We need a brushless AC servo motor for machine builders who index, feed and position with a standard NEMA 34 mount. We sell through distributors. They want a motor that drops into existing machines, and their workshops must be able to replace the encoder without taking the motor off. Figure on 3,000 a year. It's a mid-priced industrial product: cost matters, but a failure in a customer's line costs us more.

It has to give 2.1 N m at stall, 6.3 N m peak and 0.75 kW at 4,000 rpm. The customer's drive supplies 240 V three-phase, 3.1 A continuous and 10 A peak, and has an overheat sensor input. Feedback is 2,048 lines with index and commutation signals, 5 V, differential. The face is NEMA 34: 73.02 mm pilot, 2 mm high, and four 5.6 mm holes on a 69.6 mm square, with bolts going in from behind (allow for 10 mm heads). The shaft is 12.7 mm, ends 30.5 mm from the face and takes a 1/8 inch key 19 mm long. Existing cables need MIL-DTL-26482 shell 16 box receptacles, 8-pin for power and 23-pin for feedback. Keep the body inside the 86 mm flange square, connectors no more than 70 mm above the shaft axis, length behind the face under 210 mm and mass under 4.5 kg. The shaft sees 180 N sideways at 18 mm from the face and 110 N pushing inward. Bearings should last 20,000 hours at full speed. It works in 40 °C rooms, gets hosed down, and must be IP65.

We wind, machine and assemble motors. We can pay for small dies and moulds, but not for one as long as the motor. Assembly is by hand, by people who also build other models, so parts shouldn't go in the wrong way round.

## Design

**What the ratings ask**

Rated power at 4,000 rpm (419 rad/s) means 750 / 419 = 1.8 N m. The drive allows 3.1 A, so the winding must give 2.1 / 3.1 = 0.68 N m/A. The 180 N side load, 30 mm ahead of the front bearing's middle on a 107 mm span, puts 180 × 137 / 107 = 230 N on that bearing and 50 N on the rear one.

**1. Enough torque in a short stack**

- The rotor sits directly on the output shaft, with neodymium magnets on its surface. The stack has a 44 mm bore and is 56 mm long. At 2.1 N m the mean shear in the gap is 2.1 / (2 × 85 cm³) = 12 kPa, moderate for a closed motor.
- Ferrite magnets are cheaper but have about a third of the remanence. They would need roughly three times the stack, adding 112 mm to a 186 mm motor, against a limit of 210.
- Six poles face nine tooth coils, three in series a phase. A distributed winding has crossing coil heads, which cost length and handwork.
- Teeth are 7.6 mm wide. A pole spans 1.5 teeth and half its flux turns each way, so the yoke wants 0.75 × 7.6 = 5.7 mm; it has 5.6. The 112 laminations are M400-50A electrical steel, 0.5 mm thick.
- Each coil has 54 turns of 0.63 mm wire. Back EMF at full speed is 0.68 × 419 / √3 = 164 V between lines. Peak torque at that speed needs an estimated 226 V of the 240.

**2. Cogging without a skewed winding**

Nine slots and six poles cog every 20 degrees. The rotor therefore has two identical cores, set 10 degrees apart by a keyway 5 degrees off a rib. The slots stay straight, so liners and wedges are plain cut profiles. The cores are sintered, which forms magnet pockets and keyway in one pressing.

**3. A body that leaves the mounting bolts free**

- The body is an 85 mm square with fluted corners. Each mounting hole has 6.5 mm of free radius behind it, enough for a 10 mm head.
- A one-piece casting loses. It needs a die as long as the motor, and one degree of draft over 104 mm takes 1.8 mm a side from a bore that must be parallel.
- A steel housing of the same section has about 188 cm³, so it adds 188 × 5.15 g = 0.97 kg and leaves little or nothing under the 4.5 kg limit.
- The body is therefore a sawn 6063 extrusion between two short A380 die castings. Four M4 × 118 bolts run through ways in the extrusion, so nobody drills 104 mm holes.

**4. Holding the stator in a hot aluminium housing**

- The stack, 76.065 to 76.155 mm, is shrunk into a 75.97 to 76.00 seat: 0.065 to 0.185 tight. A 70 K rise opens the fit by 11.5e-6 × 76 × 70 = 0.061 mm, so the loosest pair is barely tight at 90 °C and loose at 96.
- A 4 mm stainless pin in a notch takes over if it slips: 6.3 / 0.037 = 170 N. It also clocks the stack.

**5. Bearings and shaft**

- The front bearing is a 6202. A threaded ring clamps its outer ring, and a collar and circlip hold the shaft. The ring screws in either way round, so both its faces have the relief that keeps it off the bearing's shield. With 230 N radial and 160 N preload the equivalent load is 0.56 × 230 + 1.7 × 160 = 401 N. Life is (7,650 / 401)³ million turns, or 29,000 hours at 4,000 rpm. A slimmer 6002, at about 5.6 kN, gives 11,000.
- The rear 6201 slides in its seat, because the aluminium body grows more than the steel shaft. An O-ring stops its outer ring from creeping. Two nested wave washers push with a nominal 160 N against the 110 N inward thrust.
- The shaft is 42CrMo4. Even if only the 10.9 mm under the keyseat counts, peak torque gives 16 × 6.3 / (π × 0.0109³) = 25 MPa. The side load bends the step behind it with 180 × 22.2 = 4.0 N m, or 20 MPa. Tripled for notches, the two combine to 143 MPa, against about 300 in fatigue. The output key carries 992 N on 15.8 × 1.4 mm, about 45 MPa.

**6. An encoder that can be replaced in place**

- A housed encoder brings its own bearings and a coupling. A kit needs neither: a moulded base with an emitter, a glass disc on a brass hub, and a board whose sensor and line drivers aren't in the model yet.
- It sits behind the rear bearing under a lid with four screws. With the board off, the disc's set screw is reached through the feedback receptacle's hole.
- The base turns 12 degrees each way to match the commutation signals to the back EMF. Its two screws lie at different radii, and pegs locate the board, so each fits one way only.

**7. Connectors and water**

- The receptacle's rear boss is 24.1 mm across, while the port in the body is 22.5. A 6.5 mm pad holds the boss above the port. One pad design serves both receptacles.
- The power receptacle stands on the stator housing and the feedback receptacle on the rear housing. No lead crosses the joint between them.
- O-rings seal spigots, pads and stator pin; flat gaskets seal receptacles and lid. Receptacle and lid screws end in blind holes outside the seals. The shaft seal has an FKM lip for the hot shaft; it runs without oil, so it needs grease, and its wear is still to be worked out.

**Wiring**

Three 0.75 mm² PTFE phase leads, an earth lead and two thermistor leads go to the power receptacle. Fourteen leads run from a keyed plug to the feedback receptacle. No lead moves in service.

By its round edge alone the winding board would fit the rear insulator at nine turns, so a peg 2.6 mm high enters a notch in that edge. Turned wrong, the board stands on the peg and the nearest coil leads don't come through it.

**Making**

- Die-cast, then machined: front flange, rear housing.
- Extruded, sawn, bored and milled: stator housing.
- Stamped: laminations. Sintered: rotor cores.
- Moulded: end insulators in PPS-GF40, encoder base in PBT-GF30.
- Drawn profile, cut: PPSU liners and wedges.
- Turned: shaft (then ground), lock ring, pin, balance rings, disc hub.
- Milled: pads. Laser-cut: lid. Die-cut: gaskets. Headed: tie bolts.
- Etched and populated: winding and encoder boards, in FR4.
- Bought: bearings, magnets, shaft seal, O-rings, receptacles, code disc, emitter, thermistor, warning label, small screws.

**Assembly**

1. Bond the stack, fit liners and insulators, wind, push in the wedges, solder on the winding board. A rib on the winding fixture fills the notches of stack and rear insulator, so the insulator fits at one turn instead of nine.
2. Warm the housing to 160 °C and slide the stator in with its notch on the pin.
3. Fit the power receptacle and solder its leads from the open rear end. Each receptacle has a setting cap with the cable plug's keys, and a lug that drops behind the housing's rear edge only when the receptacle is the right way round. The feedback cap's lug stands 31 mm out, past the flat top's 27, so it reaches 20 mm below that top: a quarter turn wrong, it strikes the flute's floor less than 15 mm down and the cap can't seat.
4. Build the rotor. A loading jig, set by the output keyseat, feeds each pocket its magnet and repels one with the wrong pole. Clamp the front bearing in the flange, then fit rotor, circlip and seal.
5. Guide the rotor through the stator, add the rear housing with its springs, tighten the tie bolts.
6. Fit encoder, feedback receptacle, lid, warning label and key.

For service, take off the lid and feedback receptacle; the encoder comes out to the rear with the motor still mounted. A customer's workshop has no setting cap, so the manual shows the receptacle going back with its widest keyway toward the shaft's free end.

**Check against the brief**

- 2.1 N m at 3.1 A: not shown. 0.68 × 3.1 = 2.1 leaves no reserve for seal and bearing drag; a longer stack must give it, and 24 mm are free. To be tested.
- 6.3 N m peak: 6.3 / 0.68 = 9.3 A of the drive's 10, and a little more as the steel saturates; to be tested. The winding heats fast, so the manual tells the customer to limit peaks to about 3 s in the drive.
- 0.75 kW at 4,000 rpm in 40 °C: to be tested. I estimate an 86 to 96 °C housing; a 130 °C thermistor guards the winding. Metal that hot burns at a touch, so a hot-surface label sits on top of the housing, ahead of the power receptacle, and the manual asks for a guard where hands can reach.
- NEMA 34 face, shaft, key and receptacles: met, with a 73.02 × 2 mm pilot, 5.6 mm holes on 69.6, a 12.7 mm shaft to 30.5, a 19 mm key, and 8 and 23 pins in shell 16. Feedback signals: not shown until the board's sensor and drivers are drawn.
- Body inside 86 mm: met, 85 mm. Connectors: met, 62.8 mm above the axis, under 70. Length: met, 185.7 mm over the lid screws, under 210.
- Mass: met at under 3.8 kg, against 4.5.
- 180 N side load: met, by the shaft and bearing sums above. 110 N thrust: met, since the clamped 6202 and the circlip hold the shaft both ways, but at worst the shaft shifts back within the bearing's play. That play may relax the 160 N preload to about 115, and heat by another 11.5e-6 × 107 × 76 × 160 N/mm = 15. A shim behind the springs must restore it, up to 190 N for the bearing's 20,000 hours.
- 20,000 hours: met for fatigue, 29,000. Grease life at 96 °C must be worked out from the maker's chart, then tested.
- IP65: to be tested. The two pry notches under the lid sit in opposite corners, with 1.3 mm of metal between them and the gasket's recess. In the middle of a side the rim is only 1 mm wide, and a notch 2.5 mm deep would open it to the gasket's edge.
- Encoder replacement in place: met, though the shaft must be free to turn, to bring the set screw under the port and to phase the new encoder against the back EMF.
- One-way assembly: met for stack, rotor cores, winding board, encoder base and board, and for the lock ring, which works either way round. Met only with our tools for the magnets, which look alike in both polarities, for the receptacles, which fit at any quarter turn, and for the rear insulator, which fits at nine turns. These three depend on the loading jig, the setting caps and the winding fixture. The shaft seal and pads also fit turned over: not met until a press tool and an offset peg stop that.
- Cost: not costed; parts, tools and labour must be priced at 3,000 a year.

The tightest shrink fit loads the housing wall to an estimated 140 MPa, against a yield of about 170. That stays open until the wall is worked out at the tie-bolt ways, 1.75 mm from the seat. At a 96 °C housing, 76 K up, the loosest fit opens by 11.5e-6 × 76 × 76 = 0.066 mm and has only 0.065, so its grip there is lost. The stack's 0.09 mm band must be narrowed from below, by grinding for one, and the grip tested hot.

design.py (build123d, millimetres) builds the pieces and their assembly, and ends with product, the parts list, where each made piece names the folder of its shop programs. Its other words: bodies: what moves as one, the first standing still; joins: how the copies of a body hold; joints: a tree, each at 0 in the pose drawn; flexible: thin and springy; cables: drawn only; order: each copy with the way it comes from, and how far; show: about six seconds of the product at work; stands: false if it is held, hung or bolted down; mounted: what a wall, door or bench holds; in_place: wound, tied or threaded where it sits; yearly: how many are made in a year; spec: the ratings, loads, sizes and flows of such a product; drives: what moves each axis; tools: tool points with their payload; tolerances: datums, sizes and fits that matter, by piece. Part 1 of 2:

FILE: design.py
"""Round pieces are built with z along the shaft toward its free end and y up. Stations named *_Z count from the mounting face, but CREEP_GROOVE_Z from the rear housing's joint."""
from math import atan2, cos, degrees, hypot, radians, sin, sqrt, tan

from build123d import *


def polar(r, angle):
    return r * cos(radians(angle)), r * sin(radians(angle))


def slope(length, angle):
    return length * tan(radians(angle))


# Threads and fits
PITCH = {2.5: 0.45, 3: 0.5, 4: 0.7}
CLEARANCE_HOLE = {2.5: 2.9, 3: 3.4, 4: 4.5}
CAP_HEAD = {2.5: (4.5, 2), 3: (5.5, 2.5), 4: (7, 3)}  # ISO 4762: head, key
LOCK_WASHER = {2.5: (5.1, 0.7), 3: (6.2, 0.8), 4: (7.6, 0.9)}  # DIN 127: outside, thickness
PLAIN_WASHER = (7, 3.2, 0.5)  # ISO 7089 M3: outside, bore, thickness
SOCKET_DEPTH = 0.55  # of the head's height
DRILL_POINT = 140
LEAD_IN = 0.5
O_CORD, O_DEPTH, O_WIDTH, O_START = 1.5, 1.15, 2.15, 1.2

# Front flange: NEMA 34 pilot and bolt pattern
FLANGE_W, FLANGE_T, FLANGE_R, FLANGE_DRAFT = 86, 11, 4, 1.5
PILOT_D, PILOT_H, PILOT_LEAD = 73.02, 2, 0.3
MOUNT_PITCH, MOUNT_HOLE = 69.6, 5.6
TIE_SINK, TIE_COUNTERBORE = 5, 7.5
TIE_M, TIE_L, TIE_ROLLED = 4, 118, 20  # class 10.9, tightened to 1.8 N m with thread locker
TIE_AT = [polar(42, 60 + 90 * k) for k in range(4)]
SEAL_D, SEAL_W, SEAL_Z, SEAL_FIT = 25.4, 6.35, -4, 0.08
SPIGOT_L, SPIGOT_BORE, SPIGOT_PLAY = 5, 69.6, 0.04
DOWEL_D, DOWEL_L, DOWEL_AT, DOWEL_SEAT, DOWEL_HOLE, DOWEL_DEPTH = 3, 10, polar(40.8, 282), 2.98, 3.1, 6
FRONT_HUB_D, FRONT_HUB_Z, FRONT_WALL_Z = 42, -22.5, -2
THROAT_D, RELIEF_D, RELIEF_Z = 23.5, 30, -5.5
POCKETS = ((4, 41.4, 20), (6.4, 44.2, 33.5), (4.6, 41.8, 46), (3.6, 41.1, 72), (3.2, 47.5, 53.5))  # diameter, radius and angle of the cores in each corner
RIB_W, CORE_DRAFT, CAST_R = 4, 3, 1.5

# Extruded stator housing
BODY_W, FLAT_W, FLUTE_R, EDGE_R, HOUSING_L = 85, 55.4, 8.5, 0.5, 104
GROOVES, GROOVE_W, GROOVE_DEPTH = (16, 21.3), 1, 0.5
LABEL_W, LABEL_R, LABEL_T, LABEL_Z = 25, 2, 0.2, -45  # hot-surface sign, on top between the grooves
STATOR_D, HOUSING_BORE, EXTRUDED_BORE = 76, 75, 74
MOUTH_BORE, MOUTH_Z = 76.2, -32  # the stack slides freely here until its notch has taken the stator pin
EARTH_M, EARTH_SCREW_L, LUG_D, LUG_T, LUG_ANGLE = 4, 8, 6.6, 0.8, 140  # on bare metal inside the stator housing
EARTH_R, EARTH_ANGLE, EARTH_BOSS_W, EARTH_BOSS_L, EARTH_BOSS_R, EARTH_Z = 31, 20, 9, 7.5, 2, -106.5
EARTH_AT = polar(EARTH_R, EARTH_ANGLE)
JOINT_Z = -FLANGE_T - HOUSING_L

# Rear housing and lid
REAR_L, REAR_DRAFT, LID_T = 67, 1, 2
LID_GASKET_T, LID_RECESS, LID_LAND, LID_GASKET_PLAY, LID_GASKET_BORE = 1.5, 1, 2.3, 0.2, 68
PRY_W, PRY_H, PRY_DEPTH, PRY_R, PRY_START = 10, 0.7, 2.5, 1.5, 23.5  # the notches start so far from a side's middle, clear of the gasket
LID_M, LID_SCREW_L, LID_AT = 3, 8, [polar(44.3, 58.7 + 90 * k) for k in range(4)]
CAVITY_D, CAVITY_DRAFT = 76, 1.25
BULKHEAD_FRONT, BULKHEAD_BACK = -2, -6.5
SCALLOPS = ((12, 36.6, 28.5, BULKHEAD_BACK), (12, 34, 66, BULKHEAD_BACK), (12, 35, 66, -13))  # diameter, radius, angle, floor
REAR_HUB_D, REAR_HUB_FRONT, REAR_HUB_BACK, REAR_SEAT_FLOOR = 40, 2, -14, -11.4
BOSS_D, RIB_BACK = 7, -11.5
END_Z = JOINT_Z - REAR_L
END_SHRINK = slope(REAR_L, REAR_DRAFT)

# Pads and MIL-DTL-26482 shell 16 box-mounting receptacles
PAD_W, PAD_R, PAD_H, PAD_EDGE = 35.4, 2, 6.5, 0.4
POWER_Z, FEEDBACK_Z = -95, -151
PORT_D, PAD_BORE, PAD_RECESS_D = 22.5, 24.6, 29
FEEDBACK_FOOT = BODY_W / 2 - slope(JOINT_Z - FEEDBACK_Z, REAR_DRAFT)
SHELL_W, SHELL_R, SHELL_T, SHELL_PITCH, SHELL_HOLE, SHELL_EDGE = 31, 3.2, 2, 24.6, 3.1, 0.4
BARREL_D, BARREL_BORE, BARREL_H = 25.4, 22.4, 12.6
TAIL_D, TAIL_L, INSERT_D, INSERT_TOP = 24.1, 4, 20, 4  # the rear boss at its largest, 0.949 inch; it ends inside the pad
STUD_D, STUD_H, STUD_OUT, STUD_ANGLES = 2, 10.1, 1, (60, 180, 300)
KEYWAYS = ((0, 3.2), (105, 1.6), (140, 1.6), (215, 1.6), (265, 1.6))
PIN_TOP, PIN_TAIL = 10.9, 6.5
POWER_PINS = [(-5.6, 2.4), (-5.6, -2.4), (-2.1, 6.3), (-2.1, -6.3), (-1.3, 0), (2.2, 3.5), (2.2, -3.5), (6, 0)]
SIGNAL_PINS = [polar(7.9, 90 + k * 360 / 14) for k in range(14)] + [polar(4.5, 45 * k) for k in range(8)]
GASKET_W, GASKET_T, GASKET_GAP = 32, 1.5, 1.2
SHELL_M, SHELL_SCREW_L = 2.5, 14
SHELL_THREAD, SHELL_DRILLED = 4.3, 5  # blind, since the screws stand outside the seals
LAND_D, LAND_Y = 5, 38  # beads inside the rear housing that back these holes
SIZE_16, SIZE_20 = (1.6, 2.6), (1, 1.9)  # contacts: pin, body
SEAL_CASE_BORE, SEAL_LIP_D = 16, 22.4  # inside of the shaft seal
TIE_THREAD, LID_THREAD, ENCODER_THREAD = 9.2, 7, 6.5  # tapped depths

# Bearings (bore, outside, width, inner ring), lock ring, circlip and preload springs
FRONT_BEARING, FRONT_BEARING_Z = (15, 35, 11, 21.4), -6.5  # 6202, locating
REAR_BEARING, REAR_BEARING_Z, REAR_SEAT_PLAY = (12, 32, 10, 18.4), -114, 0.02  # 6201, floating
LOCK_M, LOCK_PITCH, LOCK_L, LOCK_BORE, LOCK_CHAMFER = 37, 1, 5, 21.5, 0.6  # M37 x 1 ring that clamps the 6202's outer ring
LOCK_RELIEF_D, LOCK_RELIEF_W, LOCK_GAP, SPANNER_HOLE, SPANNER_PITCH = 37.2, 1.3, 0.3, 2.5, 26
SHAFT_CLIP_T, SHAFT_CLIP_GROOVE_D, SHAFT_CLIP_GROOVE_W = 1, 14.3, 1.1  # DIN 471 15 x 1
CREEP_RING_D, CREEP_GROOVE_D, CREEP_GROOVE_Z = 34.5, 34.4, -5  # O-ring that keeps the floating ring from turning
WAVE_D, WAVE_BORE, WAVE_T, WAVE_PRESS = 31.4, 25, 0.4, 0.2
WAVE_WASHERS = 2  # nested, so that they preload with 160 N against the rated thrust of 110
COLLAR_Z = FRONT_BEARING_Z - FRONT_BEARING[2]
SEAT_END_Z = COLLAR_Z + LOCK_GAP
WAVE_H = REAR_BEARING_Z - REAR_BEARING[2] - JOINT_Z - REAR_SEAT_FLOOR + WAVE_PRESS - (WAVE_WASHERS - 1) * WAVE_T

# Stator: nine needle-wound tooth coils of 54 turns, three in series a phase, star connected and varnished; 0.68 N m/A when hot.
# Copper fills 34% of a slot. Creepage to the stack is 3 mm, at both ends and under the wedges; all of it bears 150 C, and the sensor trips at 130.
TEETH, LAMINATIONS, LAMINATION_T, STACK_Z = 9, 112, 0.5, -26.5
STATOR_BORE, STATOR_SHRINK_FIT = 44, 0.1
STATOR_SEAT_BAND, LAMINATION_BAND = [-0.03, 0], [-0.035, 0.055]  # seat M7, and the blanked rim: the fit stays tight in the hot housing
STATOR_PIN_D, STATOR_PIN_L, STATOR_PIN_SEAT = 4, 6, 3.97  # clocks the stack, and holds its torque when heat eases the fit
STATOR_PIN_Z, PIN_HEAD_D, PIN_HEAD_T, PIN_SINK_D = -29, 7, 0.8, 7.1
PIN_CORD, PIN_GLAND_D, PIN_GLAND_L = 1, 5.6, 1.3  # O-ring under the pin's head
NOTCH_W, NOTCH_DEPTH, FUNNEL_W, FUNNEL_DEPTH = 4.2, 1.7, 6.2, 2.1  # for that pin, behind a tooth, and their lead-in
TOOTH_W, TOOTH_TIP, TOOTH_ROOT, FLOOR_FALL, SLOT_MOUTH, SLOT_R = 7.6, 23.3, 32.2, 13, 2.4, 0.8
LINER_T = 0.5
WEDGE_T, WEDGE_PLAY, SEPARATOR_T = 0.5, 0.05, 1
INSULATOR_D, INSULATOR_T, CHEEK_T, CHEEK_W, CHEEK_H = 74.4, 3, 1.2, 12, 7
POST_BORE, POST_W, POST_H, POST_LIP = 69.8, 9, 11.5, 1
GATE_FLAT = 0.7  # sinks the gate's vestige in the rear insulator's rim, clear of the housing's bore
NEEDLE_LANE = 2.2  # left between neighbouring coils for a winding needle 2 wide
LEAD_D, LEAD_HOLE, LEAD_H, LEAD_START_R, LEAD_END_R = 0.63, 1, 7.8, 20.3, 33.6
BOARD_T, WINDING_BOARD_D, WINDING_BOARD_BORE = 1.6, 72, 36
TERMINAL_D, TERMINAL_H, TERMINAL_PIN, TERMINAL_HOLE, CUP_D, CUP_DEPTH = 2, 5, 1, 1.2, 1.4, 3.5
TERMINAL_R, TERMINAL_AHEAD = 22, 15  # each phase's terminal stands so many degrees before its first coil
SENSOR_D, SENSOR_L, SENSOR_R, SENSOR_TERMINAL_R, SENSOR_HOLE_R, SENSOR_PITCH = 3, 6, 26, 31, 34, 4
TOOTH_ANGLE = 360 / TEETH
TOOTH_ANGLES = [TOOTH_ANGLE * (k + 0.5) for k in range(TEETH)]
STACK_L = LAMINATIONS * LAMINATION_T
STACK_MIDDLE_Z, STACK_BACK_Z = STACK_Z - STACK_L / 2, STACK_Z - STACK_L
LINER_L = STACK_L + 2 * INSULATOR_T
PHASE_TERMINALS = [polar(TERMINAL_R, angle - TERMINAL_AHEAD) for angle in TOOTH_ANGLES[:3]]
BOARD_PEG_D, BOARD_PEG_H, BOARD_NOTCH_D = 1.8, BOARD_T + 1, 2.1  # as high as the coil leads
BOARD_PEG_AT = polar(WINDING_BOARD_D / 2, TOOTH_ANGLES[6] + 4)  # off a post's middle, so that the winding board fits one way only
SENSOR_TERMINALS, SENSOR_HOLES = ([(r, side * SENSOR_PITCH / 2) for side in (1, -1)] for r in (SENSOR_TERMINAL_R, SENSOR_HOLE_R))

# Shaft and rotor: six poles, air gap 0.5
SHAFT_D = 12.7  # NEMA 34, 1/2 inch
SHAFT_TIP_Z = 30.5
KEY_W, KEY_L, KEY_DEPTH, KEY_Z, KEY_FIT = 3.175, 19, 1.8, 18, 0.025  # ANSI B17.1 key, 1/8 inch square
JOURNAL_Z, COLLAR_D, CORE_SEAT_D, NECK_D, STUB_D, STEM_D, SHAFT_END_Z = -4.2, 20, 17, 15.5, 10, 6, -150.5
CENTRE_HOLE = 2  # depth of the 60 degree centres
BEARING_FIT, CORE_FIT, HUB_PLAY, SHAFT_LEAD = 0.01, 0.03, 0.02, 0.4
CORE_KEY_W, CORE_KEY_L, CORE_KEY_DEPTH, CORE_KEYWAY, KEYWAY_PLAY = 5, 56, 3, 2.3, 0.06  # DIN 6885
CORE_KEY_Z, SLIP_Z, SLIP_PLAY = -66, -98, 0.05  # each core takes 6 mm of the key on a slip fit before the press begins
POLES, CORE_AF, MAGNET_D, MAGNET_W, ROTOR_D, RING_T = 6, 35, 42.4, 18.3, 43, 3
CORE_D, CORE_HUB_D, CORE_CORNER_R, MAGNET_PLAY = 41.6, 28, 0.25, 0.1
SKEW = 10  # between the two rows of magnets: half a cogging period
MAGNET_L = STACK_L / 2

# Encoder: heights count rearward from the face of the rear hub
ENCODER_D, ENCODER_PILOT_D, ENCODER_FLOOR, ENCODER_WALL, ENCODER_H = 52, 20, 2.2, 2, 13
ENCODER_M, ENCODER_SCREW_L, EAR_SCREWS = 3, 10, ((30, 0), (31, 180))  # radius and angle; the radii differ, so that the base fits one way only
EAR_SPAN, EAR_W, EAR_T, EAR_R, TRIM = 70, 22, 3, 2, 12  # slotted ears: the encoder turns 12 degrees each way to phase the commutation
BOARD_SCREW_D, BOARD_SCREW_L, BOARD_SCREW_R, COLUMN_D, COLUMN_HOLE, BOARD_HOLE = 2.9, 9.5, 22, 7, 2.3, 3.2
PEG_D, PEG_H, PEG_HOLE, PEG_POST_D, PEG_AT = 2.05, 2.4, 2.1, 3.5, [polar(23, angle) for angle in (135, 300)]  # the board fits one way only
DISC_D, DISC_BORE, DISC_T, DISC_H, TRACK_R = 33.2, 13, 1, 10, 14.5
HUB_FLANGE_D, HUB_FLANGE_T, HUB_L, HUB_SCREW_H, SET_SCREW_L, STEM_FLAT, STEM_FLAT_L = 19, 2, 13, 10, 4, 0.5, 6
EMITTER_D, EMITTER_H, SOCKET_H, LEAD_SLOT_W, ENCODER_BOARD_BORE = 5.4, 6, 2.8, 3.4, 15
ENCODER_PILOT_L, ENCODER_PILOT_PLAY, DISC_PLAY = 2, 0.1, 0.06
ENCODER_AT = [polar(r, 180 - angle) for r, angle in EAR_SCREWS]  # in the rear housing, which looks the other way
BOARD_SCREW_AT = [polar(BOARD_SCREW_R, 90 + 120 * k) for k in range(3)]
ENCODER_Z = JOINT_Z + REAR_HUB_BACK
STEM_Z = ENCODER_Z - DISC_H + HUB_FLANGE_T

# Harwin Datamate L-Tek headers: columns, rows, pitch, pin, hole, width, depth, height, height with the plug in
LTEK_16 = dict(columns=8, rows=2, pitch=2, pin=0.5, hole=0.8, width=20.1, depth=6, height=5.6, mated=8)
LTEK_4 = dict(columns=2, rows=2, pitch=2, pin=0.5, hole=0.8, width=8.1, depth=6, height=5.6, mated=8)
SIGNAL_HEADER_AT, EMITTER_HEADER_AT, LEAD_WAY_R = (1, 13.5), (-8, -18), 29
PHASE_WIRE, SENSOR_WIRE, SIGNAL_WIRE, LUG_L, LUG_BARREL_D, LUG_WIRE_H = 1.6, 1, 0.9, 11, 3.2, 1.9


# ---------------------------------------------------------------- shared features

def turned(*points):
    """A solid of revolution about z from its (diameter, z) outline."""
    with BuildPart(mode=Mode.PRIVATE) as body:
        with BuildSketch(Plane.XZ):
            Polygon(*[(d / 2, z) for d, z in points], align=None)
        revolve(axis=Axis.Z)
    return body.solid()


def ring(outside, bore, z0, z1):
    return turned((bore, z0), (outside, z0), (outside, z1), (bore, z1))


def point_length(d):
    return slope(d / 2, 90 - DRILL_POINT / 2)


def drilled(d, depth):
    """The room of a blind hole, from z = 0 down."""
    return turned((0, 0), (d, 0), (d, -depth), (0, -depth - point_length(d)))


def tap_drill_depth(m, depth):
    return depth + 3 * PITCH[m]


def tapped(m, depth, drilled_to=None):
    """The room of a blind tapped hole, from z = 0 down."""
    core, floor = m - PITCH[m], drilled_to or tap_drill_depth(m, depth)
    return turned((0, 0), (m, 0), (m, -depth), (core, -depth), (core, -floor), (0, -floor - point_length(core)))


def fluted_square(shrink=0.0):
    """The body's section: a square with a flute in each corner for the mounting bolts."""
    width, flat = BODY_W - 2 * shrink, FLAT_W - 2 * shrink
    with BuildSketch(mode=Mode.PRIVATE) as section:
        Rectangle(width, width)
        with GridLocations(flat + FLAT_W, flat + FLAT_W, 2, 2):
            RectangleRounded(FLAT_W, FLAT_W, FLUTE_R + shrink, mode=Mode.SUBTRACT)
        fillet([v for v in section.vertices() if max(abs(v.X), abs(v.Y)) > width / 2 - 0.01], EDGE_R)
    return section.sketch


def housing_section():
    """The extrusion: fluted square, sixteen grooves, bore with a rib for the earth screw, and four ways for the tie bolts."""
    outline = fluted_square()
    with BuildSketch() as section:
        add(outline)
        with PolarLocations(BODY_W / 2 - GROOVE_DEPTH + GROOVE_W / 2, 4):
            with Locations([(0, side * g) for g in GROOVES for side in (1, -1)]):
                Circle(GROOVE_W / 2, mode=Mode.SUBTRACT)
        Circle(EXTRUDED_BORE / 2, mode=Mode.SUBTRACT)
        with PolarLocations(EARTH_R, 1, EARTH_ANGLE):
            Circle(EARTH_BOSS_W / 2)
            Rectangle(STATOR_D / 2 - EARTH_R, EARTH_BOSS_W, align=(Align.MIN, Align.CENTER))
        fillet(section.vertices().sort_by_distance(polar(EXTRUDED_BORE / 2 - 1, EARTH_ANGLE))[:2], EARTH_BOSS_R)
        with Locations(TIE_AT):
            Circle(CLEARANCE_HOLE[TIE_M] / 2, mode=Mode.SUBTRACT)
    return section.sketch


def top_plane(height, z, fall=0):
    """A plane on top of the body that looks up, and falls toward the rear by an angle."""
    along, up = polar(1, fall)
    return Plane(origin=(0, height, z), x_dir=(0, up, along), z_dir=(0, along, -up))


def edges_at(part, z, within):
    """The edges that lie flat at z inside a diameter."""
    return [e for e in part.edges() if all(abs((e @ t).Z - z) < 1e-4 and hypot((e @ t).X, (e @ t).Y) < within / 2 for t in (0, 0.5, 1))]


UP = (Align.CENTER, Align.CENTER, Align.MIN)
STUD_PLACES = [Rot(0, 0, a) * Pos(BARREL_BORE / 2, 0, STUD_H) * Rot(0, 90, 0) for a in STUD_ANGLES]
SHELL_AT, MOUNT_AT = ([(x * pitch / 2, y * pitch / 2) for x, y in ((1, 1), (-1, 1), (-1, -1), (1, -1))] for pitch in (SHELL_PITCH, MOUNT_PITCH))


# ---------------------------------------------------------------- housings

def flange_casting(stock=0.0):
    """The front flange before its bores and holes are cut; stock lies on the faces that are turned."""
    spigot_end, hub_end = -FLANGE_T - SPIGOT_L - stock, FRONT_HUB_Z - stock
    back, lean = -FLANGE_T - stock, stock * 0.6
    spigot = MOUTH_BORE - SPIGOT_PLAY + 2 * stock
    with BuildPart() as casting:
        with BuildSketch(Plane.XY.offset(stock)):
            grown = slope(stock, FLANGE_DRAFT)
            RectangleRounded(FLANGE_W + 2 * grown, FLANGE_W + 2 * grown, FLANGE_R + grown)
        extrude(amount=back - stock, taper=FLANGE_DRAFT)
        add(turned((0, stock), (PILOT_D + 2 * stock + lean, stock), (PILOT_D + 2 * stock, PILOT_H + stock), (0, PILOT_H + stock)))
        add(turned((0, back), (spigot + lean, back), (spigot, spigot_end), (0, spigot_end)))
        # Room for the front coil heads, with the bearing hub in its middle
        floor_d = SPIGOT_BORE - 2 * slope(FRONT_WALL_Z + FLANGE_T, CORE_DRAFT)
        add(turned((0, FRONT_WALL_Z), (floor_d, FRONT_WALL_Z), (floor_d + 2 * slope(FRONT_WALL_Z - hub_end, CORE_DRAFT), hub_end), (0, hub_end)), mode=Mode.SUBTRACT)
        root_d = FRONT_HUB_D + 2 * slope(FRONT_WALL_Z - FRONT_HUB_Z, CORE_DRAFT)
        add(turned((0, FRONT_WALL_Z), (root_d, FRONT_WALL_Z), (FRONT_HUB_D - 2 * slope(stock, CORE_DRAFT), hub_end), (0, hub_end)))
        with BuildSketch(Plane.XY.offset(FRONT_WALL_Z + 1)):
            with PolarLocations((FRONT_HUB_D + SPIGOT_BORE) / 4, 4, 45):
                Rectangle((SPIGOT_BORE - FRONT_HUB_D) / 2 + 3, RIB_W)
        extrude(amount=-FLANGE_T - FRONT_WALL_Z - 1, taper=CORE_DRAFT)
        fillet(edges_at(casting, FRONT_WALL_Z, SPIGOT_BORE), CAST_R)
        with BuildSketch(Plane.XY.offset(back)):
            for d, r, angle in POCKETS:
                with PolarLocations(r, 4, angle):
                    Circle(d / 2 + slope(stock, CORE_DRAFT + 1))
        extrude(amount=FRONT_WALL_Z + 1 - back, taper=CORE_DRAFT + 1, mode=Mode.SUBTRACT)
    return casting.part


def flange_bore():
    """(diameter, z) through the flange from the pilot: seal seat, throat, bearing seat, core of the lock ring's thread."""
    seat, core = FRONT_BEARING[1], LOCK_M - LOCK_PITCH
    return [(SEAL_D + 2 * LEAD_IN, PILOT_H), (SEAL_D, PILOT_H - LEAD_IN), (SEAL_D, SEAL_Z), (THROAT_D, SEAL_Z),
            (THROAT_D, RELIEF_Z), (RELIEF_D, RELIEF_Z), (RELIEF_D, FRONT_BEARING_Z), (seat, FRONT_BEARING_Z),
            (seat, SEAT_END_Z + LEAD_IN), (core, SEAT_END_Z), (core, FRONT_HUB_Z + LOCK_CHAMFER), (core + 2 * LOCK_CHAMFER, FRONT_HUB_Z)]


def spigot_cuts(bore, face, way):
    """O-ring groove and lead-in of a spigot that stands on z = face and points along way."""
    d, tip = bore - SPIGOT_PLAY, face + way * SPIGOT_L
    return [ring(bore, bore - 2 * O_DEPTH, face + way * O_START, face + way * (O_START + O_WIDTH)),
            turned((d - 2 * LEAD_IN, tip), (d, tip), (d, tip - way * LEAD_IN))]


def make_front_flange():
    casting = flange_casting()
    with BuildPart() as flange:
        add(casting)
        chamfer(edges_at(flange, PILOT_H, FLANGE_W), PILOT_LEAD)
        add(turned((0, PILOT_H), *flange_bore(), (0, FRONT_HUB_Z)), mode=Mode.SUBTRACT)
        add(ring(LOCK_M, 0, FRONT_HUB_Z, SEAT_END_Z), mode=Mode.SUBTRACT)
        add(ring(LOCK_RELIEF_D, 0, SEAT_END_Z - LOCK_RELIEF_W, SEAT_END_Z), mode=Mode.SUBTRACT)
        add(spigot_cuts(MOUTH_BORE, -FLANGE_T, -1), mode=Mode.SUBTRACT)
        with Locations(MOUNT_AT):
            Hole(MOUNT_HOLE / 2)
        with Locations(TIE_AT):
            CounterBoreHole(CLEARANCE_HOLE[TIE_M] / 2, TIE_COUNTERBORE / 2, TIE_SINK)
        with Locations(Location((*DOWEL_AT, -FLANGE_T), (180, 0, 0))):
            add(drilled(DOWEL_HOLE, DOWEL_DEPTH), mode=Mode.SUBTRACT)
    return flange.part


def stator_seat():
    """(diameter, z) from the housing's front end: mouth, shrink seat, shoulder, room for the winding board."""
    return [(MOUTH_BORE + 2 * LEAD_IN, -FLANGE_T), (MOUTH_BORE, -FLANGE_T - LEAD_IN), (MOUTH_BORE, MOUTH_Z + LEAD_IN), (STATOR_D, MOUTH_Z),
            (STATOR_D, STACK_BACK_Z), (HOUSING_BORE, STACK_BACK_Z), (HOUSING_BORE, EARTH_Z + EARTH_BOSS_L)]


def make_stator_housing():
    """z = 0 is the rear end. The bores from both ends leave a short length of the rib as the earth boss."""
    section, seat = housing_section(), [(d, z - JOINT_Z) for d, z in stator_seat()]
    with BuildPart() as housing:
        extrude(section, HOUSING_L)
        add(turned((0, HOUSING_L), *seat, (0, seat[-1][1])), mode=Mode.SUBTRACT)
        add(ring(HOUSING_BORE, 0, 0, EARTH_Z - JOINT_Z), mode=Mode.SUBTRACT)
        chamfer(edges_at(housing, 0, STATOR_D), LEAD_IN)
        with Locations(EARTH_AT):
            Hole(EARTH_M / 2)
        with Locations(top_plane(BODY_W / 2, POWER_Z - JOINT_Z)):
            Hole(PORT_D / 2, BODY_W / 4)
            with Locations(SHELL_AT):
                add(tapped(SHELL_M, SHELL_THREAD, SHELL_DRILLED), mode=Mode.SUBTRACT)
        with Locations(Location((*DOWEL_AT, HOUSING_L)), Location((*DOWEL_AT, 0), (180, 0, 0))):
            add(drilled(DOWEL_SEAT, DOWEL_DEPTH), mode=Mode.SUBTRACT)
        with Locations(key_plane(BODY_W / 2, STATOR_PIN_Z - JOINT_Z)):
            CounterBoreHole(STATOR_PIN_SEAT / 2, PIN_SINK_D / 2, PIN_HEAD_T, STATOR_PIN_L)
            Hole(PIN_GLAND_D / 2, PIN_HEAD_T + PIN_GLAND_L)
    return housing.part


def make_stator_pin():
    """z = 0 is the top of the head, which stops flush in its sink and shuts the O-ring's gland."""
    with BuildPart() as pin:
        add(ring(STATOR_PIN_D, 0, -STATOR_PIN_L, 0))
        add(ring(PIN_HEAD_D, 0, -PIN_HEAD_T, 0))
        chamfer(edges_at(pin, -STATOR_PIN_L, PIN_HEAD_D), PILOT_LEAD)
    return pin.part


def rear_casting(stock=0.0):
    """The rear housing before its bores and holes are cut; z = 0 is the joint with the stator housing."""
    end, tip, lean = -REAR_L - stock, SPIGOT_L + stock, stock * 0.6
    spigot = HOUSING_BORE - SPIGOT_PLAY + 2 * stock
    ends = [Pos(0, 0, z) * fluted_square(slope(-z, REAR_DRAFT)) for z in (stock, end)]

    def core(d, floor):
        return turned((0, end), (d + 2 * slope(stock, CAVITY_DRAFT), end), (d - 2 * slope(REAR_L + floor, CAVITY_DRAFT), floor), (0, floor))

    with BuildPart() as casting:
        loft(ends, ruled=True)
        # Spigot, and the front of bulkhead and bearing hub
        add(turned((0, stock), (spigot + lean, stock), (spigot, tip), (0, tip)))
        add(turned((0, BULKHEAD_FRONT), (SPIGOT_BORE, BULKHEAD_FRONT), (SPIGOT_BORE + 2 * slope(tip - BULKHEAD_FRONT, CORE_DRAFT + 1), tip), (0, tip)), mode=Mode.SUBTRACT)
        with BuildSketch(Plane.XY.offset(BULKHEAD_FRONT)):
            Circle(REAR_HUB_D / 2)
        extrude(amount=REAR_HUB_FRONT + stock - BULKHEAD_FRONT, taper=CORE_DRAFT + 1)
        fillet(edges_at(casting, BULKHEAD_FRONT, HOUSING_BORE), 1)
        # Encoder room, scalloped round the screws for an even wall
        add(core(CAVITY_D, BULKHEAD_BACK), mode=Mode.SUBTRACT)
        with BuildSketch(Plane.XY.offset(BULKHEAD_BACK)):
            Circle(REAR_HUB_D / 2)
        extrude(amount=REAR_HUB_BACK - stock - BULKHEAD_BACK, taper=CORE_DRAFT)
        fillet(edges_at(casting, BULKHEAD_BACK, CAVITY_D), CAST_R)
        for d, r, angle, floor in SCALLOPS:
            scallop = core(d, floor)
            with PolarLocations(r, 4, angle):
                add(scallop.fillet(CAST_R, scallop.edges().filter_by(GeomType.CIRCLE).sort_by(Axis.Z)[-1:]), mode=Mode.SUBTRACT)
        with Locations([(side * SHELL_PITCH / 2, LAND_Y) for side in (1, -1)]):
            root = BULKHEAD_BACK + 1
            add(turned((0, end), *[(LAND_D + 2 * slope(REAR_L + z, CAVITY_DRAFT), z) for z in (end, root)], (0, root)))
        # Bosses for the encoder's ears, and four ribs from the hub to the wall
        with BuildSketch(Plane.XY.offset(BULKHEAD_BACK + 1)):
            with Locations(ENCODER_AT):
                Circle(BOSS_D / 2 + 0.5)
        extrude(amount=REAR_HUB_BACK - stock - BULKHEAD_BACK - 1, taper=CORE_DRAFT)
        with BuildSketch(Plane.XY.offset(BULKHEAD_BACK + 1)):
            with PolarLocations((REAR_HUB_D + CAVITY_D) / 4 - 1, 4):
                Rectangle((CAVITY_D - REAR_HUB_D) / 2 + 2, RIB_W)
        extrude(amount=RIB_BACK - BULKHEAD_BACK - 1, taper=CORE_DRAFT)
    return casting.part


def rear_bore():
    """(diameter, z) through the rear hub from the front: bearing seat, pilot bore of the encoder."""
    seat = REAR_BEARING[1] + REAR_SEAT_PLAY
    return [(seat + 2 * LEAD_IN, REAR_HUB_FRONT), (seat, REAR_HUB_FRONT - LEAD_IN), (seat, REAR_SEAT_FLOOR),
            (ENCODER_PILOT_D, REAR_SEAT_FLOOR), (ENCODER_PILOT_D, REAR_HUB_BACK)]


def gasket_circles(play=0.0):
    """(diameter, place) of the circles that make up the lid gasket's seat."""
    grown = 2 * (LID_LAND - play)
    return [(CAVITY_D + grown, (0, 0)), *[(d + grown, polar(r, angle + 90 * k)) for k in range(4) for d, r, angle, _ in SCALLOPS[::2]]]


def gasket_outline(play=0.0):
    with BuildSketch() as outline:
        for d, place in gasket_circles(play):
            with Locations(place):
                Circle(d / 2)
    return outline.sketch


def make_rear_housing():
    casting, recess = rear_casting(), Pos(0, 0, -REAR_L) * gasket_outline()
    with BuildPart() as rear:
        add(casting)
        add(turned((0, REAR_HUB_FRONT), *rear_bore(), (0, REAR_HUB_BACK)), mode=Mode.SUBTRACT)
        add(spigot_cuts(HOUSING_BORE, 0, 1), mode=Mode.SUBTRACT)
        add(ring(CREEP_GROOVE_D, 0, CREEP_GROOVE_Z, CREEP_GROOVE_Z + O_WIDTH), mode=Mode.SUBTRACT)
        with Locations(TIE_AT):
            add(tapped(TIE_M, TIE_THREAD), mode=Mode.SUBTRACT)
        with Locations(DOWEL_AT):
            add(drilled(DOWEL_HOLE, DOWEL_DEPTH), mode=Mode.SUBTRACT)
        with Locations([Location((x, y, REAR_HUB_BACK), (180, 0, 0)) for x, y in ENCODER_AT]):
            add(tapped(ENCODER_M, ENCODER_THREAD), mode=Mode.SUBTRACT)
        with Locations([Location((x, y, -REAR_L), (180, 0, 0)) for x, y in LID_AT]):
            add(tapped(LID_M, LID_THREAD), mode=Mode.SUBTRACT)
        with Locations(top_plane(FEEDBACK_FOOT, FEEDBACK_Z - JOINT_Z, REAR_DRAFT)):
            Hole(PORT_D / 2, BODY_W / 4)
            with Locations(SHELL_AT):
                add(tapped(SHELL_M, SHELL_THREAD, SHELL_DRILLED), mode=Mode.SUBTRACT)
        extrude(recess, LID_RECESS, mode=Mode.SUBTRACT)
        # A pry notch for the lid in two opposite corners
        with BuildSketch(Plane.XY.offset(-REAR_L)):
            with Locations([(side * (BODY_W / 2 - END_SHRINK - PRY_DEPTH + PRY_W / 2), side * (PRY_START + PRY_W / 2)) for side in (1, -1)]):
                RectangleRounded(PRY_W, PRY_W, PRY_R)
        extrude(amount=PRY_H, mode=Mode.SUBTRACT)
    return rear.part


def make_receptacle_pad():
    with BuildPart() as pad:
        with BuildSketch():
            RectangleRounded(PAD_W, PAD_W, PAD_R)
        extrude(amount=PAD_H)
        chamfer(pad.edges().group_by(Axis.Z)[-1], PAD_EDGE)
        Hole(PAD_BORE / 2)
        chamfer(edges_at(pad, PAD_H, PAD_RECESS_D), PAD_EDGE)
        Cylinder(PAD_RECESS_D / 2, O_DEPTH, align=UP, mode=Mode.SUBTRACT)
        with Locations(SHELL_AT):
            Hole(CLEARANCE_HOLE[SHELL_M] / 2)
    return pad.part


def make_rear_lid():
    section = fluted_square(END_SHRINK)
    with BuildPart() as lid:
        extrude(section, LID_T)
        with Locations(LID_AT):
            Hole(CLEARANCE_HOLE[LID_M] / 2)
    return lid.part


def make_lid_gasket():
    """It lies in a recess, so the lid seats on metal and squeezes it by a third."""
    outline = gasket_outline(LID_GASKET_PLAY)
    with BuildPart() as gasket:
        extrude(outline, LID_GASKET_T)
        Hole(LID_GASKET_BORE / 2)
    return gasket.part


def make_receptacle_gasket():
    with BuildPart() as gasket:
        with BuildSketch():
            RectangleRounded(GASKET_W, GASKET_W, SHELL_R)
        extrude(amount=GASKET_T)
        Hole(PAD_BORE / 2)
        with Locations(SHELL_AT):
            Hole(SHELL_HOLE / 2)
    return gasket.part


def make_warning_label():
    with BuildPart() as label:
        with BuildSketch():
            RectangleRounded(LABEL_W, LABEL_W, LABEL_R)
        extrude(amount=LABEL_T)
    return label.part


# ---------------------------------------------------------------- receptacles, seal and screws

def make_receptacle_shell():
    with BuildPart() as shell:
        with BuildSketch():
            RectangleRounded(SHELL_W, SHELL_W, SHELL_R)
            with Locations(SHELL_AT):
                Circle(SHELL_HOLE / 2, mode=Mode.SUBTRACT)
        extrude(amount=SHELL_T)
        fillet(shell.faces().sort_by(Axis.Z)[-1].outer_wire().edges(), SHELL_EDGE)
        add(turned((0, -TAIL_L), (TAIL_D, -TAIL_L), (TAIL_D, 0), (BARREL_D, 0), (BARREL_D, BARREL_H), (0, BARREL_H)))
        fillet(edges_at(shell, SHELL_T, BARREL_D + 1), 0.5)
        Hole(INSERT_D / 2)
        add(ring(BARREL_BORE, 0, INSERT_TOP, BARREL_H), mode=Mode.SUBTRACT)
        chamfer(edges_at(shell, BARREL_H, BARREL_D + 1), 0.3)
        with BuildSketch(Plane.XY.offset(INSERT_TOP)):
            for angle, width in KEYWAYS:
                with Locations(polar(BARREL_BORE / 2, angle)):
                    Rectangle(1.6, width, rotation=angle)
        extrude(amount=BARREL_H, mode=Mode.SUBTRACT)
        with Locations(STUD_PLACES):
            Cylinder(STUD_D / 2, BARREL_D - BARREL_BORE + 1, mode=Mode.SUBTRACT)
    return shell.part


def make_bayonet_stud():
    with BuildPart() as stud:
        Cylinder(STUD_D / 2, (BARREL_D - BARREL_BORE) / 2 + STUD_OUT, align=UP)
        fillet(stud.edges().sort_by(Axis.Z)[-1], 0.4)
    return stud.part


def contact_insert(thick, thin):
    with BuildPart() as insert:
        add(ring(INSERT_D, 0, -TAIL_L, INSERT_TOP))
        for places, (_, body) in ((thick, SIZE_16), (thin, SIZE_20)):
            if places:
                with Locations(places):
                    Hole(body / 2)
    return insert.part


def make_power_insert():
    return contact_insert(POWER_PINS, [])


def make_feedback_insert():
    return contact_insert([(0, 0)], SIGNAL_PINS)


def make_contact(pin, body):
    with BuildPart() as contact:
        add(turned((0, -PIN_TAIL), (body, -PIN_TAIL), (body, INSERT_TOP), (pin, INSERT_TOP), (pin, PIN_TOP), (0, PIN_TOP)))
        fillet(contact.edges().filter_by(GeomType.CIRCLE).sort_by(Axis.Z)[-1], 0.45 * pin)
    return contact.part


def make_seal_case():
    """The seal's drawn steel case, open toward the oil outside."""
    with BuildPart() as case:
        add(turned((SEAL_CASE_BORE, 0), (SEAL_D - 0.8, 0), (SEAL_D + SEAL_FIT, 0.4), (SEAL_D + SEAL_FIT, SEAL_W), (SEAL_LIP_D, SEAL_W), (SEAL_LIP_D, 1), (SEAL_CASE_BORE, 1)))
    return case.part


def make_seal_lip():
    """The bonded lip, drawn 0.15 into the shaft that it presses on."""
    with BuildPart() as lip:
        add(turned((SHAFT_D + 1.6, 1), (SEAL_LIP_D, 1), (SEAL_LIP_D, SEAL_W - 0.2), (SEAL_LIP_D - 1.6, SEAL_W - 0.2), (SEAL_LIP_D - 2.4, 2.4),
                   (SHAFT_D + 4, 2.4), (SHAFT_D + 4, 5.4), (SHAFT_D + 1.2, 5.4), (SHAFT_D - 0.3, 4.4)))
    return lip.part


def hex_socket(key, top, depth):
    with BuildPart(mode=Mode.PRIVATE) as socket:
        with BuildSketch(Plane.XY.offset(top)):
            RegularPolygon(key / 2, 6, major_radius=False)
        extrude(amount=-depth)
    return socket.part


def shank(m, length):
    """(diameter, z) of a screw's shank, from its tip up to z = 0."""
    return [(0, -length), (0.76 * m, -length), (m, 0.12 * m - length), (m, 0)]


def make_cap_screw(m, length):
    head, key = CAP_HEAD[m]
    with BuildPart() as screw:
        add(turned(*shank(m, length), (head, 0), (head, 0.9 * m), (0.9 * head, m), (0, m)))
        add(hex_socket(key, m, SOCKET_DEPTH * m), mode=Mode.SUBTRACT)
    return screw.part


def make_tie_bolt():
    """Longer than any stock cap screw, so it is headed for this motor."""
    return make_cap_screw(TIE_M, TIE_L)


def make_lock_washer(m):
    outside, thickness = LOCK_WASHER[m]
    with BuildPart() as washer:
        add(ring(outside, m + 0.1, 0, thickness))
        Box(outside, 0.3, thickness, align=(Align.MIN, Align.CENTER, Align.MIN), mode=Mode.SUBTRACT)
    return washer.part


def make_plain_washer():
    """ISO 7089 M3."""
    outside, bore, thickness = PLAIN_WASHER
    with BuildPart() as washer:
        add(ring(outside, bore, 0, thickness))
    return washer.part


def make_button_screw():
    """ISO 7380 M3."""
    with BuildPart() as screw:
        with BuildSketch(Plane.XZ):
            with BuildLine():
                stem = Polyline((1.3, 1.65), (0, 1.65), *[(d / 2, z) for d, z in shank(LID_M, LID_SCREW_L)], (2.85, 0), (2.85, 0.25))
                RadiusArc(stem @ 1, stem @ 0, -3.6)
            make_face()
        revolve(axis=Axis.Z)
        add(hex_socket(2, 1.65, 1.1), mode=Mode.SUBTRACT)
    return screw.part


def make_board_screw():
    """Thread-forming pan head screw with a cross recess."""
    with BuildPart() as screw:
        add(turned((0, -BOARD_SCREW_L), (0.6, -BOARD_SCREW_L), (BOARD_SCREW_D, 2.3 - BOARD_SCREW_L), (BOARD_SCREW_D, 0), (5.5, 0), (5.5, 2.4), (0, 2.4)))
        fillet(screw.edges().filter_by(GeomType.CIRCLE).sort_by(Axis.Z)[-1], 1)
        with Locations((0, 0, 1.1)), PolarLocations(0, 2, angular_range=180):
            Box(2.8, 0.6, 2, align=UP, mode=Mode.SUBTRACT)
    return screw.part


def make_set_screw():
    with BuildPart() as screw:
        add(turned(*shank(ENCODER_M, SET_SCREW_L), (0, 0)))
        add(hex_socket(1.5, 0, 1.6), mode=Mode.SUBTRACT)
    return screw.part


def make_dowel(d, length):
    with BuildPart() as dowel:
        Cylinder(d / 2, length, align=UP)
        chamfer(dowel.edges().filter_by(GeomType.CIRCLE), 0.3)
    return dowel.part


def make_o_ring(outside, cord=O_CORD):
    with BuildPart() as o_ring:
        Torus((outside - cord) / 2, cord / 2)
    return o_ring.part


# ---------------------------------------------------------------- bearings and what holds them

def make_inner_ring(bore, outside, width, shoulder):
    with BuildPart() as inner:
        add(ring(shoulder, bore, 0, width))
        chamfer(inner.edges().filter_by(GeomType.CIRCLE).group_by(SortBy.RADIUS)[0], LEAD_IN)
    return inner.part


def make_outer_ring(bore, outside, width, shoulder):
    with BuildPart() as outer:
        add(ring(outside, shoulder + 0.4, 0, width))
        chamfer(outer.edges().filter_by(GeomType.CIRCLE).group_by(SortBy.RADIUS)[-1], LEAD_IN)
    return outer.part


def circlip(outside, bore, thickness, lug_r, lug_d, half_gap):
    with BuildPart() as clip:
        with BuildSketch():
            Circle(outside / 2)
            Circle(bore / 2, mode=Mode.SUBTRACT)
            Polygon((0, 0), polar(outside, -half_gap), polar(outside, half_gap), align=None, mode=Mode.SUBTRACT)
            with Locations(polar(lug_r, half_gap), polar(lug_r, -half_gap)):
                Circle(lug_d / 2)
                Circle(lug_d / 4, mode=Mode.SUBTRACT)
        extrude(amount=thickness)
    return clip.part


def make_lock_ring():
    """Either face may bear on the front bearing's outer ring; a pin spanner drives it by the two holes."""
    land = LOCK_M - 2 * LOCK_CHAMFER
    with BuildPart() as lock:
        add(turned((RELIEF_D, 0), (land, 0), (LOCK_M, LOCK_CHAMFER), (LOCK_M, LOCK_L - LOCK_CHAMFER), (land, LOCK_L),
                   (RELIEF_D, LOCK_L), (RELIEF_D, LOCK_L - LOCK_CHAMFER), (LOCK_BORE, LOCK_L - LOCK_CHAMFER),
                   (LOCK_BORE, LOCK_CHAMFER), (RELIEF_D, LOCK_CHAMFER)))
        with GridLocations(SPANNER_PITCH, 0, 2, 1):
            Hole(SPANNER_HOLE / 2)
    return lock.part


def make_shaft_circlip():
    return circlip(18.4, SHAFT_CLIP_GROOVE_D, SHAFT_CLIP_T, lug_r=9, lug_d=3.2, half_gap=15)


def make_wave_spring():
    """Three waves; the upper washer is drawn 0.2 into the bearing ring that it presses on."""
    def wave(d):
        return Edge.make_spline([Vector(*polar(d / 2, a), (WAVE_H - WAVE_T) * (1 + cos(radians(3 * a))) / 2) for a in range(0, 360, 10)], periodic=True)

    with BuildPart() as spring:
        add(Solid.extrude(Face.make_surface_from_curves(wave(WAVE_BORE), wave(WAVE_D)), (0, 0, WAVE_T)))
    return spring.part


# ---------------------------------------------------------------- stator

def on_tooth(along, across):
    """A point given along and across a tooth, in the frame of the slot beside it."""
    return polar(hypot(along, across), degrees(atan2(across, along)) - TOOTH_ANGLE / 2)


def beside_lane(along, lane):
    """How far across a tooth the edge of a lane down the slot's middle lies."""
    return slope(along, TOOTH_ANGLE / 2) - lane / 2 / cos(radians(TOOTH_ANGLE / 2))


def slot_floor(across, inset):
    """How far along a tooth the slot's floor lies; it falls away from the root, so that the yoke keeps its width."""
    return TOOTH_ROOT - inset / cos(radians(FLOOR_FALL)) - slope(across - TOOTH_W / 2, FLOOR_FALL)


def lane_end(lane, inset):
    """How far along a tooth a lane's edge meets the floor."""
    return slot_floor(beside_lane(0, lane), inset) / (1 + slope(slope(1, TOOTH_ANGLE / 2), FLOOR_FALL))


def slot_wall(inset=0.0):
    """The corners of a slot that lies on +x, from the end of one tooth tip round to the other."""
    flank, tip = TOOTH_W / 2 + inset, TOOTH_TIP + inset
    half = [on_tooth(tip, beside_lane(TOOTH_TIP, SLOT_MOUTH)), on_tooth(tip, flank), on_tooth(slot_floor(flank, inset), flank)]
    return [*half, (lane_end(0, inset) / cos(radians(TOOTH_ANGLE / 2)), 0), *[(x, -y) for x, y in reversed(half)]]


def slot_outline():
    """A whole slot with its mouth into the bore, as (x, y, corner radius)."""
    first, *corners, last = slot_wall()
    inside = STATOR_BORE / 2 - 1
    return [(inside, -SLOT_MOUTH / 2, 0), (*first, 0.3), *[(*p, SLOT_R) for p in corners], (*last, 0.3), (inside, SLOT_MOUTH / 2, 0)]


def slotted_ring(outside, bore):
    outline = slot_outline()
    with BuildSketch() as slot:
        Polygon(*[p[:2] for p in outline], align=None)
        for x, y, r in outline[1:-1]:
            fillet(slot.vertices().sort_by_distance((x, y))[0], r)
    with BuildSketch() as section:
        Circle(outside / 2)
        Circle(bore / 2, mode=Mode.SUBTRACT)
        with PolarLocations(0, TEETH):
            add(slot.sketch, mode=Mode.SUBTRACT)
    return section.sketch


def make_lamination():
    section = slotted_ring(STATOR_D + STATOR_SHRINK_FIT, STATOR_BORE)
    with BuildPart() as lamination:
        extrude(section, LAMINATION_T)
        with Locations((-STATOR_D / 2, 0)):
            Box(2 * NOTCH_DEPTH, NOTCH_W, LAMINATION_T, align=UP, mode=Mode.SUBTRACT)
    return lamination.part


def make_slot_liner():
    """It covers the steel up to the slot's mouth, passes through both end insulators and so locates them."""
    with BuildPart() as liner:
        with BuildSketch():
            with BuildLine():
                outer = FilletPolyline(*slot_wall(), radius=SLOT_R)
                inner = FilletPolyline(*slot_wall(LINER_T), radius=SLOT_R - LINER_T)
                Line(outer @ 0, inner @ 0)
                Line(outer @ 1, inner @ 1)
            make_face()
        extrude(amount=LINER_L)
    return liner.part


def make_slot_wedge():
    """Pushed in after winding: its wings lap the liner's lips and shut the mouth, and its stem parts the two phases."""
    under, edge = TOOTH_TIP + LINER_T + WEDGE_PLAY / 2, TOOTH_W / 2 + SLOT_R
    over, end = under + WEDGE_T, lane_end(SEPARATOR_T, LINER_T + WEDGE_PLAY)
    half = [on_tooth(under, edge), on_tooth(over, edge), *[on_tooth(along, beside_lane(along, SEPARATOR_T)) for along in (over, end)]]
    with BuildPart() as wedge:
        with BuildSketch():
            Polygon(on_tooth(under, beside_lane(under, 0)), *half, *[(x, -y) for x, y in reversed(half)], align=None)
        extrude(amount=LINER_L)
    return wedge.part


def insulator_rim():
    top = POST_H + POST_LIP
    return turned((0, 0), (INSULATOR_D, 0), (INSULATOR_D - 2 * slope(top, 1), top), (0, top))


def make_front_insulator():
    """Cheeks keep the coil heads out of the bore. Its rim stays 7.5 short of the flange's spigot, which leaves the stack room to grow."""
    section = slotted_ring(STATOR_D, STATOR_BORE + 0.1)
    with BuildPart() as insulator:
        extrude(section, INSULATOR_T)
        with BuildSketch(Plane.XY.offset(INSULATOR_T)):
            with PolarLocations(TOOTH_TIP - CHEEK_T / 2, TEETH, TOOTH_ANGLES[0]):
                Rectangle(CHEEK_T, CHEEK_W)
        extrude(amount=CHEEK_H - INSULATOR_T, taper=1)
        add(insulator_rim(), mode=Mode.INTERSECT)
    return insulator.part

def make_rear_insulator():
    """The same with stepped posts that carry and centre the winding board, a peg that keys it, and a funnel that leads the stator pin into the stack's notch."""
    plate, seat, top = make_front_insulator(), WINDING_BOARD_D + 0.2, POST_H + POST_LIP
    with BuildPart() as insulator:
        add(turned((POST_BORE - 0.3, INSULATOR_T), (INSULATOR_D, INSULATOR_T), (INSULATOR_D, top), (seat, top), (seat, POST_H), (POST_BORE, POST_H)))
        with BuildSketch():
            with PolarLocations(POST_BORE / 2, TEETH, TOOTH_ANGLES[0]):
                Rectangle(POST_W, POST_W)
        extrude(amount=top, taper=1, mode=Mode.INTERSECT)
        add(insulator_rim(), mode=Mode.INTERSECT)
        add(plate)
        with Locations((*BOARD_PEG_AT, POST_H)):
            add(turned((0, 0), (BOARD_PEG_D, 0), (BOARD_PEG_D - 0.1, BOARD_PEG_H), (0, BOARD_PEG_H)))
        for z, width, depth in ((0, NOTCH_W, NOTCH_DEPTH), (top, FUNNEL_W, FUNNEL_DEPTH)):
            with BuildSketch(Plane.XY.offset(z)), Locations((-STATOR_D / 2, 0)):
                Rectangle(2 * depth, width)
        loft(ruled=True, mode=Mode.SUBTRACT)
        # A flat for the gate, between two posts
        with BuildSketch(), Locations((INSULATOR_D / 2 - GATE_FLAT, 0)):
            Rectangle(2 * GATE_FLAT, INSULATOR_D, align=(Align.MIN, Align.CENTER))
        extrude(amount=INSULATOR_T, taper=-1, mode=Mode.SUBTRACT)
    return insulator.part


def coil_build(along):
    """How thick the winding lies at this distance along the tooth: up to the needle's lane, or to the slot's floor."""
    flank = TOOTH_W / 2 + LINER_T
    return min(beside_lane(along, NEEDLE_LANE) - flank, slope(slot_floor(flank, LINER_T) - along, 90 - FLOOR_FALL))


def make_coil():
    """On a tooth that lies on +x; z = 0 is the stack's rear face, and both ends rise through the winding board."""
    width, top = TOOTH_W + 2 * LINER_T, POST_H + BOARD_T + 1
    inner, widest, outer = TOOTH_TIP + LINER_T + WEDGE_T + WEDGE_PLAY, lane_end(NEEDLE_LANE, LINER_T), TOOTH_ROOT - SLOT_R - 0.1
    with BuildPart() as coil:
        for along in (inner, widest, outer):
            build = coil_build(along)
            with BuildSketch(Plane.YZ.offset(along)):
                with Locations((0, -STACK_L / 2)):
                    RectangleRounded(width + 2 * build, LINER_L + 2 * build, build)
        loft(ruled=True)
        with Locations((0, 0, -STACK_L / 2)):
            Box(STATOR_D, width, LINER_L, mode=Mode.SUBTRACT)
        for corners in ([(inner + 1, INSULATOR_T + 2), (inner + 1, LEAD_H), (LEAD_START_R, LEAD_H), (LEAD_START_R, top)],
                        [(widest - 1, LEAD_H), (LEAD_END_R, LEAD_H), (LEAD_END_R, top)]):
            with BuildLine(Plane.XZ) as lead:
                FilletPolyline(*corners, radius=1.2)
            with BuildSketch(Plane((corners[-1][0], 0, top))):
                Circle(LEAD_D / 2)
            sweep(path=lead.wire())
    return coil.part


def make_winding_board():
    with BuildPart() as board:
        with BuildSketch():
            Circle(WINDING_BOARD_D / 2)
            Circle(WINDING_BOARD_BORE / 2, mode=Mode.SUBTRACT)
            with Locations([polar(r, a) for r in (LEAD_START_R, LEAD_END_R) for a in TOOTH_ANGLES] + SENSOR_HOLES):
                Circle(LEAD_HOLE / 2, mode=Mode.SUBTRACT)
            with Locations(PHASE_TERMINALS + SENSOR_TERMINALS):
                Circle(TERMINAL_HOLE / 2, mode=Mode.SUBTRACT)
            with Locations(BOARD_PEG_AT):
                Circle(BOARD_NOTCH_D / 2, mode=Mode.SUBTRACT)
        extrude(amount=BOARD_T)
    return board.part


def make_solder_terminal():
    """All metal; its cup looks toward the housing's open rear end."""
    with BuildPart() as terminal:
        Cylinder(TERMINAL_D / 2, TERMINAL_H, align=UP)
        add(ring(TERMINAL_PIN, 0, -BOARD_T - 0.5, 0))
        with Locations((0, 0, TERMINAL_H)):
            Hole(CUP_D / 2, CUP_DEPTH)
    return terminal.part


def sensor_height(r):
    """Where the sensor's axis lies in the valley between two coil heads, above the stack."""
    along, across = polar(r, TOOTH_ANGLE / 2)
    reach = coil_build(along) + SENSOR_D / 2 / cos(radians(TOOTH_ANGLE / 2))
    return INSULATOR_T + sqrt(reach ** 2 - (across - TOOTH_W / 2 - LINER_T) ** 2)


def make_thermal_sensor():
    with BuildPart() as sensor:
        Cylinder(SENSOR_D / 2, SENSOR_L, rotation=(0, 90, 0))
        fillet(sensor.edges().filter_by(GeomType.CIRCLE), 0.4)
    return sensor.part


# ---------------------------------------------------------------- rotor

def shaft_steps():
    """(diameter, from z, to z) from the tip to the encoder's end."""
    ends = [(SHAFT_D, JOURNAL_Z), (FRONT_BEARING[0] + BEARING_FIT, COLLAR_Z), (COLLAR_D, STACK_Z + RING_T),
            (CORE_SEAT_D + CORE_FIT, STACK_BACK_Z - RING_T), (CORE_SEAT_D - SLIP_PLAY, SLIP_Z), (NECK_D, REAR_BEARING_Z),
            (REAR_BEARING[0] + BEARING_FIT, REAR_BEARING_Z - REAR_BEARING[2] - 0.5), (STUB_D, STEM_Z), (STEM_D - HUB_PLAY, SHAFT_END_Z)]
    return [(d, z0, z1) for (d, z1), z0 in zip(ends, [SHAFT_TIP_Z] + [z for _, z in ends])]


def shaft_outline():
    """(diameter, z); each step has a lead-in on the side from which its part slides on."""
    points, steps = [], shaft_steps()
    for (d, z0, z1), behind in zip(steps, [step[0] for step in steps[1:]] + [0]):
        if z0 >= COLLAR_Z:
            points += [(d - 2 * SHAFT_LEAD, z0), (d, z0 - SHAFT_LEAD)]
        elif points[-1] != (d, z0):
            points.append((d, z0))
        points += [(d, z1 + SHAFT_LEAD), (max(d - 2 * SHAFT_LEAD, behind), z1)] if z1 < COLLAR_Z else [(d, z1)]
    return points


def keyseats():
    """(floor's x, middle's z, length, width)"""
    return [(SHAFT_D / 2 - KEY_DEPTH, KEY_Z, KEY_L, KEY_W - KEY_FIT), (CORE_SEAT_D / 2 - CORE_KEY_DEPTH, CORE_KEY_Z, CORE_KEY_L, CORE_KEY_W)]


def key_plane(floor, z):
    return Plane((floor, 0, z), x_dir=(0, 0, 1), z_dir=(1, 0, 0))


def make_shaft():
    centre_d = 2 * slope(CENTRE_HOLE, 30)
    with BuildPart() as shaft:
        add(turned((0, SHAFT_TIP_Z - CENTRE_HOLE), (centre_d, SHAFT_TIP_Z), *shaft_outline(), (centre_d, SHAFT_END_Z), (0, SHAFT_END_Z + CENTRE_HOLE)))
        add(ring(COLLAR_D, SHAFT_CLIP_GROOVE_D, FRONT_BEARING_Z, FRONT_BEARING_Z + SHAFT_CLIP_GROOVE_W), mode=Mode.SUBTRACT)
        for floor, z, length, width in keyseats():
            with BuildSketch(key_plane(floor, z)):
                SlotOverall(length, width)
            extrude(amount=width, mode=Mode.SUBTRACT)
        with Locations((0, STEM_D / 2 - STEM_FLAT, SHAFT_END_Z)):
            Box(STEM_D, STEM_D, STEM_FLAT_L, align=(Align.CENTER, Align.MIN, Align.MIN), mode=Mode.SUBTRACT)
    return shaft.part


def make_key(length, width):
    with BuildPart() as key:
        with BuildSketch():
            SlotOverall(length, width)
        extrude(amount=width)
    return key.part


def core_outline():
    """Six magnet pockets with a rib between each two."""
    with BuildSketch() as outline:
        Circle(CORE_D / 2)
        with PolarLocations(CORE_AF / 2, POLES, 90):
            RectangleRounded(CORE_D - CORE_AF, MAGNET_W + MAGNET_PLAY, CORE_CORNER_R, align=(Align.MIN, Align.CENTER), mode=Mode.SUBTRACT)
    return outline.sketch


def keyed_bore(bore=CORE_SEAT_D):
    with BuildSketch() as outline:
        Circle(bore / 2)
        RectangleRounded(CORE_SEAT_D / 2 + CORE_KEYWAY, CORE_KEY_W + KEYWAY_PLAY, CORE_CORNER_R, rotation=SKEW / 2, align=(Align.MIN, Align.CENTER))
    return outline.sketch


def make_rotor_core():
    """One half of the rotor. Its keyway lies off a rib, so two of them back to back give the skew.
    The hub looks outward and carries the balance ring, which finds no seat on a core that is the wrong way round."""
    outline, bore, length = core_outline(), keyed_bore(), MAGNET_L + RING_T
    with BuildPart() as core:
        extrude(outline, MAGNET_L)
        Cylinder((CORE_HUB_D + CORE_FIT) / 2, length, align=UP)
        chamfer(edges_at(core, length, CORE_AF), SHAFT_LEAD)
        with Locations(Location((0, 0, length)), Location((0, 0, 0), (180, 0, 0))):
            CounterSinkHole(CORE_SEAT_D / 2, CORE_SEAT_D / 2 + LEAD_IN, RING_T, 90)
        extrude(bore, length, mode=Mode.SUBTRACT)
    return core.part
